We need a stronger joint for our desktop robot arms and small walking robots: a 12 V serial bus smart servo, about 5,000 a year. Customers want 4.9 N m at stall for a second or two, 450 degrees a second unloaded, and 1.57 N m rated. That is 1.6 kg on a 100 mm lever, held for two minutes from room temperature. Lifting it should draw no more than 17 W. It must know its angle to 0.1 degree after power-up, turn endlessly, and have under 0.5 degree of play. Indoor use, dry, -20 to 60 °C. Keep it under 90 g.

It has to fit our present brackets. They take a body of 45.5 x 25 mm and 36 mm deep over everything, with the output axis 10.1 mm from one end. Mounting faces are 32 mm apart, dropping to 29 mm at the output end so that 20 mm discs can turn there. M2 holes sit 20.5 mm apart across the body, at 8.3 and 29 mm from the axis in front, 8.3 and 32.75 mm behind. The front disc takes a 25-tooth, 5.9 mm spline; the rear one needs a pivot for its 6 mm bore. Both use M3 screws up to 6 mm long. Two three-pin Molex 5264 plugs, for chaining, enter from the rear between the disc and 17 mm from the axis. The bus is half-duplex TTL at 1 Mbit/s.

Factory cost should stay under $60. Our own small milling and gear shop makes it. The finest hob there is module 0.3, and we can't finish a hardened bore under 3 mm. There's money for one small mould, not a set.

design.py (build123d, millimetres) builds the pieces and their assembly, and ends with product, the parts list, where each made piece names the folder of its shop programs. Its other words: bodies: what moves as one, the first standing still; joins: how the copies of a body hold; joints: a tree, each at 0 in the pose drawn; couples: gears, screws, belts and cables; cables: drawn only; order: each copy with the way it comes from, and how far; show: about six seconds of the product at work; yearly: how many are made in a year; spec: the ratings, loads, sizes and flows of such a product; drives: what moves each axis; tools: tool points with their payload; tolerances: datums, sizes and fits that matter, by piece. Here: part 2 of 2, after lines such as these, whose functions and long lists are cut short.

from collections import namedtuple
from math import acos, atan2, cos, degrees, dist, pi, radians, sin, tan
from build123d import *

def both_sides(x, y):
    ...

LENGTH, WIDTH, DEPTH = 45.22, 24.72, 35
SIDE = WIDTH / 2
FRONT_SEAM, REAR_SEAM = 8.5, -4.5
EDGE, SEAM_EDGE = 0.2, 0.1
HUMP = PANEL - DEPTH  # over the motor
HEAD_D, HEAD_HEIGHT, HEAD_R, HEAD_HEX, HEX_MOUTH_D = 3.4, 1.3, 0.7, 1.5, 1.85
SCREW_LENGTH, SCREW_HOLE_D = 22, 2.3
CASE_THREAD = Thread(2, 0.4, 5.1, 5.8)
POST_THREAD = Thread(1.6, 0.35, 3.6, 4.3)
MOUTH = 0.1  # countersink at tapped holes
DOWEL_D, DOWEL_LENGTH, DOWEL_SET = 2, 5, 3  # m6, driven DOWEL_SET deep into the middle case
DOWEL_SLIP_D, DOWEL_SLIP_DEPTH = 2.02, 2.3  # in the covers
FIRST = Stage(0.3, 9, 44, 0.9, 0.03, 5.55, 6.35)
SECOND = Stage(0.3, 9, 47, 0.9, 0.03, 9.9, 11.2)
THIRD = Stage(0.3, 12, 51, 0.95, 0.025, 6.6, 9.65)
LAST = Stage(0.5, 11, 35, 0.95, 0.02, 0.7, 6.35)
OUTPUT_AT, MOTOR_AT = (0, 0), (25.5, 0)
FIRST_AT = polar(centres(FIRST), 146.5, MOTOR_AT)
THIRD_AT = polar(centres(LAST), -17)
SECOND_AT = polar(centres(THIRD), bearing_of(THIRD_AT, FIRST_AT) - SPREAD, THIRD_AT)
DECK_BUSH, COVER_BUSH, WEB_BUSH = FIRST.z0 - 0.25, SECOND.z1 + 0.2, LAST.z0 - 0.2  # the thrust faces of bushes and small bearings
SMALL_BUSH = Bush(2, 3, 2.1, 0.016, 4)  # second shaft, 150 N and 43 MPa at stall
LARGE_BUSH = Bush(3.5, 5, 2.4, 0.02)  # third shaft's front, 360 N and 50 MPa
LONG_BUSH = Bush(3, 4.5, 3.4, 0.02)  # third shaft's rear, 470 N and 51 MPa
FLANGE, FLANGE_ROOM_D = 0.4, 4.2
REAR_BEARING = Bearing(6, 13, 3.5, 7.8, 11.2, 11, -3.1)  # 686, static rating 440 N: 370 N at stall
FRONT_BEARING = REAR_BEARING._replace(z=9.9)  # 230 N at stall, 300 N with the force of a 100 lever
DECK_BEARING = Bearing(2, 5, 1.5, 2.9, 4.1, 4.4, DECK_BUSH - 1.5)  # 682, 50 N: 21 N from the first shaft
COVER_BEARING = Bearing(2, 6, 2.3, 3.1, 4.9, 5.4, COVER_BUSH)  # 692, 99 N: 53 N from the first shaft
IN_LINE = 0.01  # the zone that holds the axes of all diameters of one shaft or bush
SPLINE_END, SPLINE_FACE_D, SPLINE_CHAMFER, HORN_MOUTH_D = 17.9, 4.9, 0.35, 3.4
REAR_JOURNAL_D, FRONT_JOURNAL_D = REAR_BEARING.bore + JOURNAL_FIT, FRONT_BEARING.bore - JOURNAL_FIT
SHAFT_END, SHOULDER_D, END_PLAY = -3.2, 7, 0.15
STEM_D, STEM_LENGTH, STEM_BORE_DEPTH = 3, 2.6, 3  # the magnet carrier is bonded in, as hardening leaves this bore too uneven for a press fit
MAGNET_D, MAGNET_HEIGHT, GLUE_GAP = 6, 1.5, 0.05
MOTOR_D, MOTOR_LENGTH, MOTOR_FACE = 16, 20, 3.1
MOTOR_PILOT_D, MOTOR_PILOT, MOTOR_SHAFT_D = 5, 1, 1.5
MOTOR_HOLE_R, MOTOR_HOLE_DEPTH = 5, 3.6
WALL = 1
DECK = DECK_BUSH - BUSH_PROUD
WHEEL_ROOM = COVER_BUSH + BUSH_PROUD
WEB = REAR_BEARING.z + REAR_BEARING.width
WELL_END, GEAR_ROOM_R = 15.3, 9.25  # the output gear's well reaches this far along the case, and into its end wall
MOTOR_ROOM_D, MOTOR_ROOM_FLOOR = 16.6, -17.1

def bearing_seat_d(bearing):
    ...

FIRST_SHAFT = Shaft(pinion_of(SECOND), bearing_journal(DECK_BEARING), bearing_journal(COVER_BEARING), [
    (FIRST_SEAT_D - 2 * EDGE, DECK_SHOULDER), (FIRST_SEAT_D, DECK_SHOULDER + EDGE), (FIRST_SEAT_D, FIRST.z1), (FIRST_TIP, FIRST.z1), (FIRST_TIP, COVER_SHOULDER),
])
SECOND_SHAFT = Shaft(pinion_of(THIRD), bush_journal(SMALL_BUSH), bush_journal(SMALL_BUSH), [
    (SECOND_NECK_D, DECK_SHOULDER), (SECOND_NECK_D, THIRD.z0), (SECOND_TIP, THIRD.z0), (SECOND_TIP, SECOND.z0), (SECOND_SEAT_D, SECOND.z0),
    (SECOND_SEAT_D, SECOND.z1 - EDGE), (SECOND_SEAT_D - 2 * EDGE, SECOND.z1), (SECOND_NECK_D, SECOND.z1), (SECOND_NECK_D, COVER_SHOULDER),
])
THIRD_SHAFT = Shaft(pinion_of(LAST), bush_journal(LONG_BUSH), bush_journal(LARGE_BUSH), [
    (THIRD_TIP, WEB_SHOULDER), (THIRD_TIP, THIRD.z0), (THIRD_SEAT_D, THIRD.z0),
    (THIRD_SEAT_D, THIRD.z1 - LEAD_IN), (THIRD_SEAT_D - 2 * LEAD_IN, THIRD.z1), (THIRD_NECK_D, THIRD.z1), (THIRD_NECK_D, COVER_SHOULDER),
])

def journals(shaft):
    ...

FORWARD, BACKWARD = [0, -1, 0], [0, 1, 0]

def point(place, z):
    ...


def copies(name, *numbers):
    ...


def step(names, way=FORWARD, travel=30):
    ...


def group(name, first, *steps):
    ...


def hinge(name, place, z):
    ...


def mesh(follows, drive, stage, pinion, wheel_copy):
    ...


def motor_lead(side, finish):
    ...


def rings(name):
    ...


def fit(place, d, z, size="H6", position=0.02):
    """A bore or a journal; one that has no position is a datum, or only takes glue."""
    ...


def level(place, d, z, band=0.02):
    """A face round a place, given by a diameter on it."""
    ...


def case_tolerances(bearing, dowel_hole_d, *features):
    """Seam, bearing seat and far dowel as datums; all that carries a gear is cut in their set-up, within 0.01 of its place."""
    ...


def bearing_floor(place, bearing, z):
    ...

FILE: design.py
def bush_tolerances(bush):
    """The press seat is the datum; the thrust face and the face that it stops on set the shaft's end play."""
    seat_d, middle, ring_d = bush.d + bush.press, -bush.length / 2, (bush.bore + bush.d) / 2
    stop = level(OUTPUT_AT, (bush.d + bush.flange_d) / 2, -FLANGE) if bush.flange_d else level(OUTPUT_AT, ring_d - MOUTH, -bush.length)
    features = [fit(OUTPUT_AT, seat_d, middle, "js6", None), fit(OUTPUT_AT, bush.bore, middle, "H6", IN_LINE), level(OUTPUT_AT, ring_d, 0), stop]
    return {"general": "ISO 2768-fH", "datums": [[seat_d / 2, 0, middle]], "features": features}


def shaft_tolerances(rear, front, *others):
    """rear, front: (diameter, z) where a journal meets its shoulder. The two journals are the datums."""
    seats = [(d, z, z + way) for (d, z), way in ((rear, -1), (front, 1))]
    features = [feature for d, shoulder, z in seats for feature in (fit(OUTPUT_AT, d, z, "js5", IN_LINE), level(OUTPUT_AT, d + 2 * EDGE, shoulder))]
    return {"general": "ISO 2768-fH", "datums": [[d / 2, 0, z] for d, _, z in seats], "features": [*features, *others]}


CASE = {"material": "aluminium 6061-T6", "finish": "black anodised"}
GEAR_STEEL = {"material": "case-hardening steel 16MnCr5", "finish": "steel"}
BRONZE = {"material": "phosphor bronze", "finish": "bronze"}
RATED_TORQUE, STALL_TORQUE = 1.57, 4.9
# Gears and journals run in molybdenum grease and pass on 76% at a friction of 0.1: 19 mN m, net of the motor's own drag, give 5.0 N m.
MOTOR = "coreless DC motor 16 x 20, 12 V, 27000 rpm, 20 mN m and 4.8 A at stall, 180 C winding, D-cut shaft, with a red and a black lead"
BALL_BEARING = {"material": "bearing steel 100Cr6", "finish": "steel"}
OPEN_686, OPEN_682, OPEN_692 = ({**BALL_BEARING, "bought": f"ball bearing {size}"} for size in ("686 open 6x13x3.5", "682 open 2x5x1.5", "692 open 2x6x2.3"))

product = {
    "name": "Serial bus smart servo",
    "yearly": 5000,
    "pieces": {
        "Middle case": {"folder": "middle_case", **CASE},
        "Front cover": {"folder": "front_cover", **CASE},
        "Rear cover": {"folder": "rear_cover", **CASE},
        "Output shaft": {"folder": "output_shaft", **GEAR_STEEL},
        "Third pinion shaft": {"folder": "third_pinion_shaft", **GEAR_STEEL},
        "Third wheel": {"folder": "third_wheel", **GEAR_STEEL},
        "Second pinion shaft": {"folder": "second_pinion_shaft", **GEAR_STEEL},
        "Second wheel": {"folder": "second_wheel", **GEAR_STEEL},
        "First pinion shaft": {"folder": "first_pinion_shaft", **GEAR_STEEL},
        "First wheel": {"folder": "first_wheel", **GEAR_STEEL},
        "Motor pinion": {"folder": "motor_pinion", "material": "alloy steel 42CrMo4", "finish": "steel"},
        "Small bush": {"folder": "small_bush", **BRONZE},
        "Large bush": {"folder": "large_bush", **BRONZE},
        "Long bush": {"folder": "long_bush", **BRONZE},
        "Magnet carrier": {"folder": "magnet_carrier", "material": "brass C360", "finish": "brass"},
        "Control board": {"folder": "control_board", "material": "FR4", "finish": "green plastic"},
        "Insulating film": {"folder": "insulating_film", "material": "PET", "finish": "white plastic"},
        "Motor": {
            "bought": MOTOR, "material": "steel", "finish": "steel", "grams": 17,
            "threads": [{"male": False, "d": POST_THREAD.d, "pitch": POST_THREAD.pitch, "from": [x, y, 0], "to": [x, y, -MOTOR_HOLE_DEPTH]} for x, y in both_sides(0, MOTOR_HOLE_R)],
        },
        "Motor rotor": {"bought": MOTOR, "material": "copper", "finish": "copper", "grams": 2.5},
        "Front bearing outer ring": {**OPEN_686, "grams": 0.95},
        "Front bearing inner ring": {**OPEN_686, "grams": 0.9},
        "Rear bearing outer ring": {**OPEN_686, "grams": 0.95},
        "Rear bearing inner ring": {**OPEN_686, "grams": 0.9},
        "Deck bearing outer ring": {**OPEN_682, "grams": 0.08},
        "Deck bearing inner ring": {**OPEN_682, "grams": 0.07},
        "Cover bearing outer ring": {**OPEN_692, "grams": 0.16},
        "Cover bearing inner ring": {**OPEN_692, "grams": 0.12},
        "Dowel": {"bought": f"ISO2338 {DOWEL_D}x{DOWEL_LENGTH}"},
        "Encoder magnet": {"bought": f"MAGNET {MAGNET_D}x{MAGNET_HEIGHT}"},  # the stock size, but ordered magnetised across its diameter
        "Encoder chip": {"bought": "AS5600 magnetic encoder, 12 bit, SOIC-8", "material": "epoxy", "finish": "black plastic", "grams": 0.08},
        "Bus socket": {"bought": "Molex 5267-03A header, 3 pins at 2.5 mm, keyed", "material": "PA6", "finish": "white plastic", "grams": 0.3},  # PA66 with tinned brass pins
        "Case screw, thread lock": {
            "bought": f"button head hex socket screw M2x{SCREW_LENGTH}, head {HEAD_D} x {HEAD_HEIGHT}, key {HEAD_HEX}, class 10.9", "material": "steel", "finish": "blackened steel",
            "threads": [{"male": True, "d": CASE_THREAD.d, "pitch": CASE_THREAD.pitch, "from": [0, 0, 0], "to": [0, 0, -SCREW_LENGTH]}],
        },
        "Motor screw, thread lock": {"bought": "ISO7045 M1.6x4"},
        "Board screw, thread lock": {"bought": "ISO7045 M1.6x4"},
    },
    # All inner rings but the rear bearing's slide on their journals, and are only dragged round with them
    "bodies": {
        "case": ["Middle case-1"],
        "output": ["Output shaft-1", "Front bearing inner ring-1", "Rear bearing inner ring-1", "Magnet carrier-1", "Encoder magnet-1"],
        "third gear": ["Third pinion shaft-1", "Third wheel-1"],
        "second gear": ["Second pinion shaft-1", "Second wheel-1"],
        "first gear": ["First pinion shaft-1", "First wheel-1", "Deck bearing inner ring-1", "Cover bearing inner ring-1"],
        "rotor": ["Motor rotor-1", "Motor pinion-1"],
    },
    "joins": [
        *([name, "Middle case-1", "press"] for name in [*copies("Dowel", 1, 2, 3, 4), "Small bush-1", "Long bush-1", "Rear bearing outer ring-1", "Deck bearing outer ring-1"]),
        *([name, "Front cover-1", "press"] for name in ["Small bush-2", "Large bush-1", "Front bearing outer ring-1", "Cover bearing outer ring-1"]),
        ["Rear bearing inner ring-1", "Output shaft-1", "press"],
        *([f"{nth} wheel-1", f"{nth} pinion shaft-1", "glue"] for nth in ("First", "Second", "Third")),
        ["Motor pinion-1", "Motor rotor-1", "glue"],
        ["Magnet carrier-1", "Output shaft-1", "glue"],
        ["Encoder magnet-1", "Magnet carrier-1", "glue"],
        ["Insulating film-1", "Rear cover-1", "glue"],
        *([name, "Control board-1", "solder"] for name in ["Encoder chip-1", *copies("Bus socket", 1, 2)]),
    ],
    # The output has no stop: it positions over 360 degrees in 4096 counts, or turns without end.
    "joints": [
        hinge("output", OUTPUT_AT, LAST.z1),
        hinge("third gear", THIRD_AT, THIRD.z0),
        hinge("second gear", SECOND_AT, SECOND.z0),
        hinge("first gear", FIRST_AT, FIRST.z1),
        hinge("rotor", MOTOR_AT, MOTOR_FACE),
    ],
    "couples": [
        mesh("third gear", "output", LAST, "Third pinion shaft-1", "Output shaft-1"),
        mesh("second gear", "third gear", THIRD, "Second pinion shaft-1", "Third wheel-1"),
        mesh("first gear", "second gear", SECOND, "First pinion shaft-1", "Second wheel-1"),
        mesh("rotor", "first gear", FIRST, "Motor pinion-1", "First wheel-1"),
    ],
    # The rated torque is one for minutes. The peak is that of a cold motor, and fades as the winding warms, within 2 s at most.
    # The controller works the winding's heat out from the shunt's current and the thermistor, and halves the torque at 150 C; at 70 C in the case it cuts the motor.
    "drives": [{"joint": "output", "by": ["Motor-1", "Motor rotor-1"], "rated": RATED_TORQUE, "peak": STALL_TORQUE, "speed": 450, "brake": False}],
    "tools": [{"on": "Output shaft-1", "at": point(OUTPUT_AT, SPLINE_END), "payload_kg": 1.6}],  # it hangs on the user's lever, 100 from the axis
    # A socket's pins carry 3 A for any time, and the stall current until the overload trip.
    # +5V: 25 mA from the board's regulator, for controller, encoder, shunt amplifier, bus driver and receiver.
    # Motor: the board's H-bridge, over the two leads below (AWG 24, PTFE). Encoder: on the board, by I2C.
    # Current, voltage and temperature: shunt, divider and thermistor on the board. There is no brake and no stop input: the host cuts VIN.
    "cables": [motor_lead(1, "red plastic"), motor_lead(-1, "black plastic")],
    # Each wheel is bonded in a fixture that runs its teeth true to the journals within 0.01. Gears are rolled against a master, and paired by tooth thickness
    # to their stage's backlash; the output then has 0.4 degrees in all. They are greased before the front cover goes on, and run in.
    # The rear bearing's inner ring is backed from behind while the output shaft is pressed in.
    # The motor's leads reach their pads only with the red one at the plus mark; they are soldered and the controller is programmed before the rear cover
    "order": [
        {"put": ["Middle case-1"]},
        step(["Small bush-1", "Long bush-1", *copies("Dowel", 1, 2)]),
        step(copies("Dowel", 3, 4), BACKWARD),
        step(rings("Rear")),
        step(rings("Deck")),
        group("motor", ["Motor-1", "Motor rotor-1"], step(["Motor pinion-1"], travel=10)),
        step(["@motor"], BACKWARD),
        step(copies("Motor screw, thread lock", 1, 2)),
        step(["Output shaft-1"]),
        group("first gear", ["First pinion shaft-1"], step(["First wheel-1"], BACKWARD, 10)),
        step(["@first gear"]),
        group("third gear", ["Third pinion shaft-1"], step(["Third wheel-1"], travel=10)),
        step(["@third gear"]),
        group("second gear", ["Second pinion shaft-1"], step(["Second wheel-1"], travel=10)),
        step(["@second gear"]),
        group("front cover", ["Front cover-1"], *(step(names, BACKWARD, 15) for names in (["Small bush-2", "Large bush-1"], rings("Front"), rings("Cover")))),
        step(["@front cover"]),
        group("magnet", ["Magnet carrier-1"], step(["Encoder magnet-1"], BACKWARD, 10)),
        step(["@magnet"], BACKWARD),
        group("board", ["Control board-1"], step(["Encoder chip-1"], travel=10), step(copies("Bus socket", 1, 2), BACKWARD, 10)),
        step(["@board"], BACKWARD),
        step(copies("Board screw, thread lock", 1, 2), BACKWARD),
        group("rear cover", ["Rear cover-1"], step(["Insulating film-1"], travel=15)),
        step(["@rear cover"], BACKWARD),
        step(copies("Case screw, thread lock", 1, 2, 3, 4)),
    ],
    "show": [
        {"move": {"output": 90}, "seconds": 1},
        {"move": {"output": -90}, "seconds": 1.2},
        {"move": {"output": 180}, "seconds": 1.3},
        {"move": {"output": -180}, "seconds": 1.5},
        {"move": {"output": 0}, "seconds": 1},
    ],
    "tolerances": {
        "Middle case": case_tolerances(
            REAR_BEARING, DOWEL_D, fit(MOTOR_AT, MOTOR_PILOT_D, DECK - 1), fit(FIRST_AT, bearing_seat_d(DECK_BEARING), DECK - 1),
            fit(SECOND_AT, SMALL_BUSH.d, DECK - 1), fit(THIRD_AT, LONG_BUSH.d, WEB - 1),
            bearing_floor(OUTPUT_AT, REAR_BEARING, REAR_BEARING.z), bearing_floor(FIRST_AT, DECK_BEARING, DECK_BEARING.z),
            level(SECOND_AT, FLANGE_ROOM_D - FLANGE, DECK_BUSH - FLANGE), level(THIRD_AT, LONG_BUSH.bore, WEB_BUSH - LONG_BUSH.length),
            level(MOTOR_AT, MOTOR_D - 2 * WALL, MOTOR_FACE, 0.05), level((WELL_END, SIDE - WALL / 2), 0, REAR_SEAM, 0.05),
        ),
        "Front cover": case_tolerances(
            FRONT_BEARING, DOWEL_SLIP_D, fit(FIRST_AT, bearing_seat_d(COVER_BEARING), WHEEL_ROOM + 1),
            fit(SECOND_AT, SMALL_BUSH.d, WHEEL_ROOM + 1), fit(THIRD_AT, LARGE_BUSH.d, WHEEL_ROOM + 1),
            bearing_floor(OUTPUT_AT, FRONT_BEARING, FRONT_BEARING.z + FRONT_BEARING.width), bearing_floor(FIRST_AT, COVER_BEARING, COVER_BUSH + COVER_BEARING.width),
            level(SECOND_AT, FLANGE_ROOM_D - FLANGE, COVER_BUSH + FLANGE), level(THIRD_AT, LARGE_BUSH.bore, COVER_BUSH + LARGE_BUSH.length),
        ),
        "Rear cover": {"general": "ISO 2768-mK", "datums": [[WELL_END, SIDE - WALL / 2, REAR_SEAM]], "features": [level(MOTOR_AT, 0, MOTOR_ROOM_FLOOR, 0.05)]},
        "Output shaft": shaft_tolerances((REAR_JOURNAL_D, WEB), (FRONT_JOURNAL_D, FRONT_BEARING.z - END_PLAY), fit(OUTPUT_AT, STEM_D, SHAFT_END + 1, "JS11", None)),
        **{f"{nth} pinion shaft": shaft_tolerances(*(journal[-1] for journal in journals(shaft))) for nth, shaft in (("First", FIRST_SHAFT), ("Second", SECOND_SHAFT), ("Third", THIRD_SHAFT))},
        "Small bush": bush_tolerances(SMALL_BUSH),
        "Large bush": bush_tolerances(LARGE_BUSH),
        "Long bush": bush_tolerances(LONG_BUSH),
    },
    "spec": {
        "size": [WIDTH, SPLINE_END - HUMP, LENGTH], "grams": 74.5, "volts": 12, "watts": 17, "celsius": [-20, 60],
        "loads": [{"joint": "output", "newton_metres": STALL_TORQUE}],
    },
}
